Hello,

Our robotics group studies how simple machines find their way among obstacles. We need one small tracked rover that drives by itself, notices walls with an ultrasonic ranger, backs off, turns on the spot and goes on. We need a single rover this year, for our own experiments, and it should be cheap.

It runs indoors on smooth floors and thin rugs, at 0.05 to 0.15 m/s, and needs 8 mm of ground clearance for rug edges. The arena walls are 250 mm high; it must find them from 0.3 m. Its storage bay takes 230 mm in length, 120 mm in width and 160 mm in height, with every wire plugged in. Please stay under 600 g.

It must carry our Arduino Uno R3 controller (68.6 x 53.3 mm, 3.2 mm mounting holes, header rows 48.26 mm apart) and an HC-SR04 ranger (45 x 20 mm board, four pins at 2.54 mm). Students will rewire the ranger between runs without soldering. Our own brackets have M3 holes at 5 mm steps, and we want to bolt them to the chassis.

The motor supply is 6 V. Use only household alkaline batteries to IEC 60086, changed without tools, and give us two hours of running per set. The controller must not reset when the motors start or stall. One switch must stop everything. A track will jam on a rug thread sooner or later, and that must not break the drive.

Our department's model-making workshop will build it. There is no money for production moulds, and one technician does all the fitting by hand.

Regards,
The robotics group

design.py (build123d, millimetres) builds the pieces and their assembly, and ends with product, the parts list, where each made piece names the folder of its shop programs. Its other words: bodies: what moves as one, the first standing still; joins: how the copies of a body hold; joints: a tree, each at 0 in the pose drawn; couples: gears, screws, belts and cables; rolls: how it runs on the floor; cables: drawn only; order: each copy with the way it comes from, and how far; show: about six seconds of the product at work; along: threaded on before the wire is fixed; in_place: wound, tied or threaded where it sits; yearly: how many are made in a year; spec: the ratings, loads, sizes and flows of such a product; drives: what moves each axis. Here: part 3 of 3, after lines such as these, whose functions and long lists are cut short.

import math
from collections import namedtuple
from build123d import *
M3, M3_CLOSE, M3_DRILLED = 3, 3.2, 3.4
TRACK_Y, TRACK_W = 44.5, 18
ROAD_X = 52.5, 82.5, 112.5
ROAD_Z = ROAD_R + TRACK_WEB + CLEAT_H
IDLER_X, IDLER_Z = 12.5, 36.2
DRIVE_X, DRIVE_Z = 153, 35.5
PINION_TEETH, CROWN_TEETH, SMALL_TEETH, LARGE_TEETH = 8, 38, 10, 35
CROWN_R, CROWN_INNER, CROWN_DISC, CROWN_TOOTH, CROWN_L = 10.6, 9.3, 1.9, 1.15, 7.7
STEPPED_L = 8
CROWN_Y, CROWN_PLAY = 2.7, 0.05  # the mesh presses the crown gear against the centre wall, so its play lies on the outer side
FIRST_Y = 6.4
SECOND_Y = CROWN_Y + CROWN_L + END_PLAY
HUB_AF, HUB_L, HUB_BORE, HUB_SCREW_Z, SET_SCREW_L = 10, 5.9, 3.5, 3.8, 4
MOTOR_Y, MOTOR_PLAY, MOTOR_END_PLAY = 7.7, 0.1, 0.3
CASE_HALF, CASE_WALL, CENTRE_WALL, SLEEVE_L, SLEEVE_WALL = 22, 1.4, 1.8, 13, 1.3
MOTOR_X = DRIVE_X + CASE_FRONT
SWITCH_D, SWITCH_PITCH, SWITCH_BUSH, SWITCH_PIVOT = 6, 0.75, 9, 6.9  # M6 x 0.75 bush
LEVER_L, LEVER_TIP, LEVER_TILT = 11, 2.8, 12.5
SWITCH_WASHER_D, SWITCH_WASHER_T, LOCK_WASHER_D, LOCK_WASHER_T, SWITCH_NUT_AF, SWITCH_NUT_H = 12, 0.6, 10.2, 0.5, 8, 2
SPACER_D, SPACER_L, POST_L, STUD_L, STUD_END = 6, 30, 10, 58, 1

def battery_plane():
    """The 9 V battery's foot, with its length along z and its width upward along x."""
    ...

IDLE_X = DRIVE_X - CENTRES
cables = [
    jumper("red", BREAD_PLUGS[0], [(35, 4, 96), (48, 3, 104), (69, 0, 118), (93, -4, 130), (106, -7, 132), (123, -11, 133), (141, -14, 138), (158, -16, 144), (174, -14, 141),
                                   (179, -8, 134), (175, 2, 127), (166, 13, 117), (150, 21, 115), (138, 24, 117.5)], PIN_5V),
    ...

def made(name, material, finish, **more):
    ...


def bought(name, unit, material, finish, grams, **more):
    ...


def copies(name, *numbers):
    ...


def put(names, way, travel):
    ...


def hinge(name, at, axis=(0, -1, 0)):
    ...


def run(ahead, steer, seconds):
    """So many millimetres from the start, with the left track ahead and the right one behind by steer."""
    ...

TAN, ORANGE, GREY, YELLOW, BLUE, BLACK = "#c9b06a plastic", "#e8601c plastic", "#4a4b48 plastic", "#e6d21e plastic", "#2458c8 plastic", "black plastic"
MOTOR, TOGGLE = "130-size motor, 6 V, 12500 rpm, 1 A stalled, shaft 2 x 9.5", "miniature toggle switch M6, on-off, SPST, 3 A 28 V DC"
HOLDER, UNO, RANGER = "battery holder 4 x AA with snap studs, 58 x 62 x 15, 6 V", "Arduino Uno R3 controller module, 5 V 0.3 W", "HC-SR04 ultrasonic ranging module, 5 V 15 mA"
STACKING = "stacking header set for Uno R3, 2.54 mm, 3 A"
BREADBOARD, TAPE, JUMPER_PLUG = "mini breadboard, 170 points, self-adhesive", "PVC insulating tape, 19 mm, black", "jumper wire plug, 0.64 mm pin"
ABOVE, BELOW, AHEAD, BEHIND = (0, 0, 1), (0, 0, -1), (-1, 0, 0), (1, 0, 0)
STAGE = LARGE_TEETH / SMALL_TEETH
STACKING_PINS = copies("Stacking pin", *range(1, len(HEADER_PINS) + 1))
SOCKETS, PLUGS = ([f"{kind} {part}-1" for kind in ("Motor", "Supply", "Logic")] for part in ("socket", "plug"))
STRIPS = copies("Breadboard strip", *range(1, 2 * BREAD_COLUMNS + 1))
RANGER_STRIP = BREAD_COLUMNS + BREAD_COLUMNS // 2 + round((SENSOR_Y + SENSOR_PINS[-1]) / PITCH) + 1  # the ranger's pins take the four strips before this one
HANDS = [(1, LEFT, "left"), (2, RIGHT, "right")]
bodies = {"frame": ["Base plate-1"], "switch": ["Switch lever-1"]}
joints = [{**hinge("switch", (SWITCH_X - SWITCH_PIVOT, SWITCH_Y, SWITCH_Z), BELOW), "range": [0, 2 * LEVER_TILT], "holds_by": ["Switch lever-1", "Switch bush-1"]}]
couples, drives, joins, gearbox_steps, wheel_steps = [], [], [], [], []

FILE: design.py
for n, side, hand in HANDS:
    outward, drive, road = (0, side, 0), f"{hand} drive", [3 * n - 2, 3 * n - 1, 3 * n]
    final_gear, first, second, crown_gear = f"Final gear-{n}", f"Stepped gear-{n}", f"Stepped gear-{n + 2}", f"Crown gear-{n}"
    free = {f"{hand} idler": (f"Idler-{n}", IDLER_X, IDLER_Z), **{f"{hand} road wheel {k + 1}": (f"Road wheel-{road[k]}", x, ROAD_Z) for k, x in enumerate(ROAD_X)}}
    bodies |= {drive: [f"{name}-{n}" for name in ("Output shaft", "Sprocket", "Gear hub", "Set screw", "Final gear")],
               f"{hand} second gear": [second], f"{hand} first gear": [first], f"{hand} crown gear": [crown_gear],
               f"{hand} rotor": [f"Motor shaft-{n}", f"Motor pinion-{n}"], **{name: [copy] for name, (copy, _, _) in free.items()}}
    joints += [hinge(drive, (DRIVE_X, side * CASE_HALF, DRIVE_Z)), hinge(f"{hand} second gear", (IDLE_X, side * (SECOND_Y + STEPPED_L / 2), DRIVE_Z)),
               hinge(f"{hand} first gear", (DRIVE_X, side * (FIRST_Y + STEPPED_L / 2), DRIVE_Z)), hinge(f"{hand} crown gear", (IDLE_X, side * (CROWN_Y + CROWN_L / 2), DRIVE_Z)),
               hinge(f"{hand} rotor", (MOTOR_X, side * MOTOR_Y, DRIVE_Z), BEHIND), *(hinge(name, (x, side * TRACK_Y, z)) for name, (_, x, z) in free.items())]
    couples += [{"follows": f"{hand} second gear", "drive": drive, "ratio": -STAGE, "between": [second, final_gear]},
                {"follows": f"{hand} first gear", "drive": f"{hand} second gear", "ratio": -STAGE, "between": [first, second]},
                {"follows": f"{hand} crown gear", "drive": f"{hand} first gear", "ratio": -STAGE, "between": [crown_gear, first]},
                {"follows": f"{hand} rotor", "drive": f"{hand} crown gear", "ratio": side * CROWN_TEETH / PINION_TEETH, "between": [f"Motor pinion-{n}", crown_gear]},
                *({"follows": name, "drive": drive, "between": [copy, f"Sprocket-{n}"], "belt": f"Track-{n}"} for name, (copy, _, _) in free.items())]
    # 0.7 mN m at the motor, and 2.2 at the bridge's current limit, times 203.7, at 63% through four greased stages; running light, 11900 rpm gives 350 degrees a second
    drives += [{"joint": drive, "by": [f"Motor can-{n}", f"Motor shaft-{n}"], "rated": 0.09, "peak": 0.28, "speed": 350}]
    joins += [[f"Motor pinion-{n}", f"Motor shaft-{n}", "press"], [f"Sprocket-{n}", f"Output shaft-{n}", "press"], [f"Eyelet-{n}", f"Case {hand}-1", "press"],
              [f"Motor capacitor-{n}", f"Motor tags-{n}", "solder"], *([f"Wheel cap-{4 * n - 4 + k}", f"Axle-{k}", "press"] for k in (1, 2, 3, 4))]
    gearbox_steps += [
        put([crown_gear], outward, 25),
        {"group": f"{hand} motor", "steps": [{"put": [f"Motor {part}-{n}" for part in ("can", "end cap", "tags", "shaft")]},
                                            put([f"Motor pinion-{n}"], BEHIND, 10), put([f"Motor capacitor-{n}"], AHEAD, 10)]},
        put([f"@{hand} motor"], outward, 25),
        {"group": f"{hand} shaft", "steps": [{"put": [f"Output shaft-{n}"]}, put([first], (0, -side, 0), 16)]},
        put([f"@{hand} shaft"], outward, 25), put([second], outward, 45), put([final_gear], outward, 45), put([f"Gear hub-{n}"], outward, 45), put([f"Set screw-{n}"], ABOVE, 15),  # with thread lock
        {"group": f"{hand} shell", "steps": [{"put": [f"Case {hand}-1"]}, put([f"Eyelet-{n}"], (0, -side, 0), 20)]},
        put([f"@{hand} shell"], outward, 50), put(copies("Case screw", 2 * n - 1, 2 * n), outward, 30)]
    wheel_steps += [put([f"Idler-{n}", *copies("Road wheel", *road)], outward, 30), put(copies("Wheel cap", *range(4 * n - 3, 4 * n + 1)), outward, 12),
                    put([f"Sprocket-{n}"], outward, 25), {"put": [f"Track-{n}"], "in_place": "wound"}]  # it is bent over the wheels by hand, with the idler slid back

product = {
    "name": "Tracked ultrasonic rover",
    "yearly": 1,
    "pieces": {
        **made("Base plate", "ABS", TAN), **made("Axle rail", "PA12", TAN), **made("Idler bracket", "PA12", TAN),
        **made("Axle", "free-cutting steel 11SMnPb30", "nickel"),
        **made("Idler", "PA12", ORANGE), **made("Road wheel", "PA12", ORANGE), **made("Sprocket", "PA12", ORANGE), **made("Wheel cap", "PA12", ORANGE),
        **made("Track", "rubber", "black rubber"),  # two-part polyurethane rubber, Shore 85 A
        **made("Case centre", "PA12", GREY), **made("Case left", "PA12", GREY), **made("Case right", "PA12", GREY),
        **made("Centre bush", "brass C360", "brass"), **made("Eyelet", "brass C360", "brass"),
        **made("Gear hub", "brass C360", "brass", threads=[{"male": False, "d": M3, "pitch": 0.5, "from": [0, HUB_AF / 2, HUB_SCREW_Z], "to": [0, HUB_BORE / 2, HUB_SCREW_Z]}]),
        **made("Idle shaft", "free-cutting steel 11SMnPb30", "nickel"), **made("Output shaft", "free-cutting steel 11SMnPb30", "nickel"),
        **made("Final gear", "resin", YELLOW), **made("Stepped gear", "resin", YELLOW), **made("Crown gear", "resin", YELLOW),
        **made("Switch plate", "aluminium 6063-T6", "brushed aluminium"), **made("Deck", "pine", "pine"),
        **made("Battery clip", "stainless spring steel 301", "steel", flexible=True), **made("Motor shield", "FR4", "#1d4f63 plastic"),
        "Rail screw": {"bought": "ISO7045 M3x10", "finish": "blackened steel"}, "Short screw": {"bought": "ISO7045 M3x10"},
        "Foot screw": {"bought": "ISO7045 M3x12"}, "Clip screw": {"bought": "ISO7045 M3x12"}, "Lock nut": {"bought": "ISO10511 M3"},
        "Post screw": {"bought": "ISO7045 M3x25"}, "Deck stud": {"bought": f"ROD M3x{STUD_L}"}, "Nut": {"bought": "ISO4032 M3"},  # the plain nuts take thread lock
        "Case screw": {"bought": "TAPPING 2.9x22"}, "Set screw": {"bought": f"ISO4026 M3x{SET_SCREW_L}"},
        **bought("Deck spacer", "round spacer M3 x 30, bore 3.2, outside 6, nylon", "pa6", "white plastic", 0.7),
        **bought("Board spacer", "round spacer M3 x 10, bore 3.2, outside 6, nylon", "pa6", BLACK, 0.23),
        **bought("Motor can", MOTOR, "steel", "zinc steel", 15), **bought("Motor end cap", MOTOR, "pa6", "white plastic", 1.5),
        **bought("Motor tags", MOTOR, "brass", "brass", 0.04), **bought("Motor shaft", MOTOR, "steel", "steel", 0.3),
        **bought("Motor pinion", "press-on pinion for 130-size motors, module 0.5, 8 teeth, for a 2 mm shaft", "acetal (POM)", "white plastic", 0.17),
        **bought("Motor capacitor", "ceramic disc capacitor 100 nF 50 V", "ceramic, tinned copper leads", "#c8802a plastic", 0.15),
        **bought("Switch bush", TOGGLE, "brass", "nickel", 1.8, threads=[{"male": True, "d": SWITCH_D, "pitch": SWITCH_PITCH, "from": [0, 0, 0.5], "to": [0, 0, SWITCH_BUSH]}]),
        **bought("Switch case", TOGGLE, "thermoset plastic", BLACK, 1.4), **bought("Switch lever", TOGGLE, "brass", "chrome", 0.9), **bought("Switch lugs", TOGGLE, "brass", "tinned", 0.12),
        **bought("Switch washer", "keyed tab washer for an M6 toggle, 6.2 x 12 x 0.6", "steel", "nickel", 0.4), **bought("Lock washer", "toothed lock washer 6.2 x 10.2 x 0.5", "steel", "nickel", 0.17),
        **bought("Switch nut", "panel nut M6 x 0.75, 8 across flats", "brass", "nickel", 0.45,
                 threads=[{"male": False, "d": SWITCH_D, "pitch": SWITCH_PITCH, "from": [0, 0, 0], "to": [0, 0, SWITCH_NUT_H]}]),
        **bought("Holder pad", "self-adhesive hook-and-loop pad 20 x 20", "nylon fabric", "black fabric", 0.3),
        **bought("Pull tab", "self-adhesive battery pull tab 12 x 48", "PET film", BLACK, 0.15, flexible=True),
        **bought("Holder tray", HOLDER, "ABS", BLACK, 9), **bought("Holder contacts", HOLDER, "spring steel, nickel plated", "nickel", 2.5, flexible=True),
        **bought("Pack fuse", "in-line fuse 2 A 125 V in a shrink sleeve, 4.5 x 16.5", "ceramic fuse in polyolefin", BLACK, 0.5),
        **bought("Fuse tie", "cable tie 2.5 x 100, nylon, 80 N", "pa66", BLACK, 0.15, flexible=True),
        **bought("Lead clamp", "self-adhesive flat cable clamp for 12 mm, nylon", "pa6", "white plastic", 0.8),
        "Cell": {"bought": "CELL AA", "finish": "#2a2622 paint", "grams": 23},
        **bought("Logic battery", "9 V battery 6LR61 alkaline, 0.55 Ah", "steel case with cells", "#2a2622 paint", 46),
        **bought("Battery snap", "snap clip for a 9 V battery, with two leads", "pvc, nickel-plated brass", BLACK, 2.4),
        **bought("Front tape", TAPE, "soft PVC film", BLACK, 0.6, flexible=True), **bought("Battery tape", TAPE, "soft PVC film", BLACK, 1.5, flexible=True),
        **bought("Side tape", TAPE, "soft PVC film", BLACK, 1, flexible=True), **bought("Switch tape", TAPE, "soft PVC film", BLACK, 0.3, flexible=True),
        **bought("Controller board", UNO, "FR4", "#16606b plastic", 11), **bought("Controller sockets", UNO, "pbt, with contacts", BLACK, 8),
        **bought("Controller metalwork", UNO, "tinned brass", "nickel", 6),
        **bought("Stacking sockets", STACKING, "pbt, with contacts", BLACK, 1.8), **bought("Stacking pin", STACKING, "phosphor bronze", "tinned", 0.05),
        **bought("Motor socket", "JST XH side-entry header, 4 poles, 3 A", "pa66, brass pins", BLUE, 0.7), **bought("Motor plug", "JST XH plug with crimp contacts, 4 poles, 3 A", "pa66, bronze contacts", BLUE, 0.5),
        **bought("Supply socket", "JST XH side-entry header, 2 poles, 3 A", "pa66, brass pins", BLUE, 0.4), **bought("Supply plug", "JST XH plug with crimp contacts, 2 poles, 3 A", "pa66, bronze contacts", BLUE, 0.3),
        **bought("Logic socket", "JST PH side-entry header, 2 poles, 2 A", "pa66, brass pins", BLACK, 0.2), **bought("Logic plug", "JST PH plug with crimp contacts, 2 poles, 2 A", "pa66, bronze contacts", BLACK, 0.15),
        **bought("Input header", "friction-lock pin header 1x3, 2.54 mm, white", "pa66, brass pins", "#e9e4cf plastic", 0.4),
        **bought("Output header", "friction-lock pin header 1x3, 2.54 mm, orange", "pa66, brass pins", "#f29a12 plastic", 0.4),
        **bought("Bus header", "friction-lock pin header 1x4, 2.54 mm, white", "pa66, brass pins", "#e9e4cf plastic", 0.5),
        **bought("Breadboard", BREADBOARD, "ABS", "#2853c4 plastic", 8), **bought("Breadboard strip", BREADBOARD, "phosphor bronze", "nickel", 0.12),
        **bought("Breadboard foam", BREADBOARD, "foam", "white plastic", 0.4),
        **bought("Sensor board", RANGER, "FR4", "#12507a plastic", 2.7), **bought("Sensor cans", RANGER, "aluminium", "aluminium", 4.6),
        **bought("Sensor mesh", RANGER, "steel gauze", "blackened steel", 0.1), **bought("Sensor chips", RANGER, "epoxy", BLACK, 0.6), **bought("Sensor pin", RANGER, "brass", "tinned", 0.05),
        **bought("Jumper plug", JUMPER_PLUG, "brass pin in pvc", BLACK, 0.15), **bought("Bent jumper plug", JUMPER_PLUG + ", bent", "brass pin in pvc", BLACK, 0.15),
    },
    "bodies": bodies,
    "joins": [
        *joins, ["Centre bush-1", "Case centre-1", "press"],
        ["Holder pad-1", "Base plate-1", "glue"], ["Breadboard foam-1", "Deck-1", "glue"], ["Lead clamp-1", "Deck-1", "glue"],
        ["Holder pad-1", "Holder tray-1", "glue"],  # the pad is two halves, hook and loop, that part by hand
        ["Front tape-1", "Deck-1", "glue"], ["Front tape-1", "Breadboard-1", "glue"], ["Side tape-1", "Battery clip-1", "glue"], ["Switch tape-1", "Switch case-1", "glue"],
        ["Side tape-1", "Deck-1", "glue"], ["Battery tape-1", "Logic battery-1", "glue"],
        ["Battery clip-1", "Logic battery-1", "clamp"],  # the battery pulls straight up out of the clip; no tape holds it
        *([cell, "Holder tray-1", "snap"] for cell in copies("Cell", 1, 2, 3, 4)), ["Pull tab-1", "Holder tray-1", "glue"],
        ["Fuse tie-1", "Deck spacer-4", "tie"], ["Fuse tie-1", "Pack fuse-1", "tie"],
        *([part, "Motor shield-1", "solder"] for part in (*STACKING_PINS, *SOCKETS, *(f"{kind} header-{n}" for kind in ("Input", "Output", "Bus") for n in (1, 2)))),
        # These are sprung contacts, plugged and pulled by hand
        *([*pair, "press"] for pair in zip(PLUGS, SOCKETS)),
        ["Battery snap-1", "Logic battery-1", "press"], ["Battery snap-2", "Holder contacts-1", "press"], *([part, "Controller sockets-1", "press"] for part in STACKING_PINS),
        *([f"{pin}-{k}", STRIPS[RANGER_STRIP - k], "press"] for pin in ("Sensor pin", "Jumper plug") for k in (1, 2, 3, 4)),
        *([part, "Stacking sockets-1", "press"] for part in copies("Jumper plug", 5, 6) + copies("Bent jumper plug", 1, 2)),
    ],
    "joints": joints,
    "couples": couples,
    "drives": drives,
    "rolls": {"along": list(AHEAD), "wheels": []},
    "cables": cables,
    "order": [
        {"put": ["Base plate-1"]},
        put(copies("Axle rail", 1, 2), BELOW, 15), put(copies("Idler bracket", 1, 2), ABOVE, 20),
        put(copies("Rail screw", 1, 2, 3, 4) + copies("Short screw", 1, 2, 3, 4), ABOVE, 30), put(copies("Lock nut", *range(1, 9)), BELOW, 15),
        put(["Switch plate-1"], ABOVE, 25), put(copies("Foot screw", 1, 2), ABOVE, 35), put(copies("Lock nut", 9, 10), BELOW, 15),
        {"group": "toggle", "steps": [{"put": [f"Switch {part}-1" for part in ("bush", "case", "lever", "lugs")]}, {"put": ["Switch tape-1"], "in_place": "wound"}]},  # its loom is soldered on first
        {"put": ["@toggle"], "path": [[SWITCH_BUSH + 0.3, 0, 0], [16, 2.8, 0]]},
        *({"put": [part], "path": [[-6.2, 0, 0], [-16, -2.8, 0]]} for part in ("Switch washer-1", "Lock washer-1", "Switch nut-1")),
        {"group": "gearbox", "steps": [{"put": ["Case centre-1"]}, put(["Centre bush-1"], (0, -1, 0), 20), put(["Idle shaft-1"], (0, -1, 0), 35), *gearbox_steps]},
        put(["@gearbox"], ABOVE, 40), put(copies("Foot screw", 3, 4), ABOVE, 35), put(copies("Lock nut", 11, 12), BELOW, 15),
        *({"group": f"stud {k}", "steps": [{"put": [f"Deck stud-{k}"]}, put([f"Lock nut-{14 + k}"], BELOW, 8)]} for k in (1, 2, 3, 4)),
        *(put([f"@stud {k}"], BELOW, 70) for k in (1, 2, 3, 4)),
        put(copies("Deck spacer", 1, 2, 3, 4), ABOVE, 60), put(copies("Nut", 1, 2, 3, 4), ABOVE, 30),
        put(copies("Axle", 1, 2, 3, 4), (0, -1, 0), 110), *wheel_steps,
        put(["Holder pad-1"], ABOVE, 60), put(["Pack fuse-1"], ABOVE, 50), {"put": ["Fuse tie-1"], "in_place": "tied"},
        {"group": "deck", "steps": [
            {"put": ["Deck-1"]}, put(["Battery clip-1"], ABOVE, 20), put(copies("Clip screw", 1, 2), ABOVE, 45), put(copies("Lock nut", 13, 14), BELOW, 12), put(["Lead clamp-1"], BELOW, 10),
            put(copies("Post screw", 1, 2, 3), BELOW, 30), put(copies("Board spacer", 1, 2, 3), ABOVE, 25),
            put([f"Controller {part}-1" for part in ("board", "sockets", "metalwork")], ABOVE, 25), put(copies("Nut", 9, 10, 11), ABOVE, 20)]},
        put(["@deck"], ABOVE, 40), put(copies("Nut", 5, 6, 7, 8), ABOVE, 35),
        {"group": "shield", "steps": [
            {"put": ["Motor shield-1"]}, put(["Stacking sockets-1", *STACKING_PINS], ABOVE, 20), put(SOCKETS, ABOVE, 15),
            put([f"{kind} header-{n}" for kind in ("Input", "Output", "Bus") for n in (1, 2)], ABOVE, 15)]},
        put(["@shield"], ABOVE, 20),
        put(["Motor plug-1", "Supply plug-1"], BEHIND, 12), put(["Logic plug-1"], AHEAD, 8),
        {"group": "battery", "steps": [{"put": ["Logic battery-1"]}, {"put": ["Battery tape-1"], "in_place": "wound"}, put(["Battery snap-1"], battery_plane().z_dir, 10)]},
        put(["@battery"], ABOVE, 30), {"put": ["Side tape-1"], "in_place": "wound"},
        put(["Breadboard-1", *STRIPS, "Breadboard foam-1"], ABOVE, 45), {"put": ["Front tape-1"], "in_place": "wound"},
        put(["Sensor board-1", "Sensor cans-1", "Sensor mesh-1", "Sensor mesh-2", "Sensor chips-1", *copies("Sensor pin", 1, 2, 3, 4)], ABOVE, 20),
        put(copies("Jumper plug", *range(1, 7)) + copies("Bent jumper plug", 1, 2), ABOVE, 35),
        {"group": "pack", "steps": [{"put": ["Holder tray-1", "Holder contacts-1"]}, {"put": ["Pull tab-1"], "path": [[0, 0, -1], [0, 25, 0]]}, put(copies("Cell", 1, 2, 3, 4), ABOVE, 25)]},
        # Last, through the right track. To change the cells, pull off the snap, lift the holder by its tab and draw it out: no lead stays on it
        {"put": ["@pack"], "path": [[0, 0, 3], [0, 90, 0]]}, put(["Battery snap-2"], (0, 1, 0), 30),
    ],
    "show": [{"move": {"switch": 2 * LEVER_TILT}, "seconds": 0.4}, run(150, 0, 1.8), run(150, 0, 0.3), run(90, 0, 0.9), run(90, 70, 1), run(230, 70, 1.7)],
    "spec": {"grams": 520, "volts": 6, "size": [None, 107, None]},
}
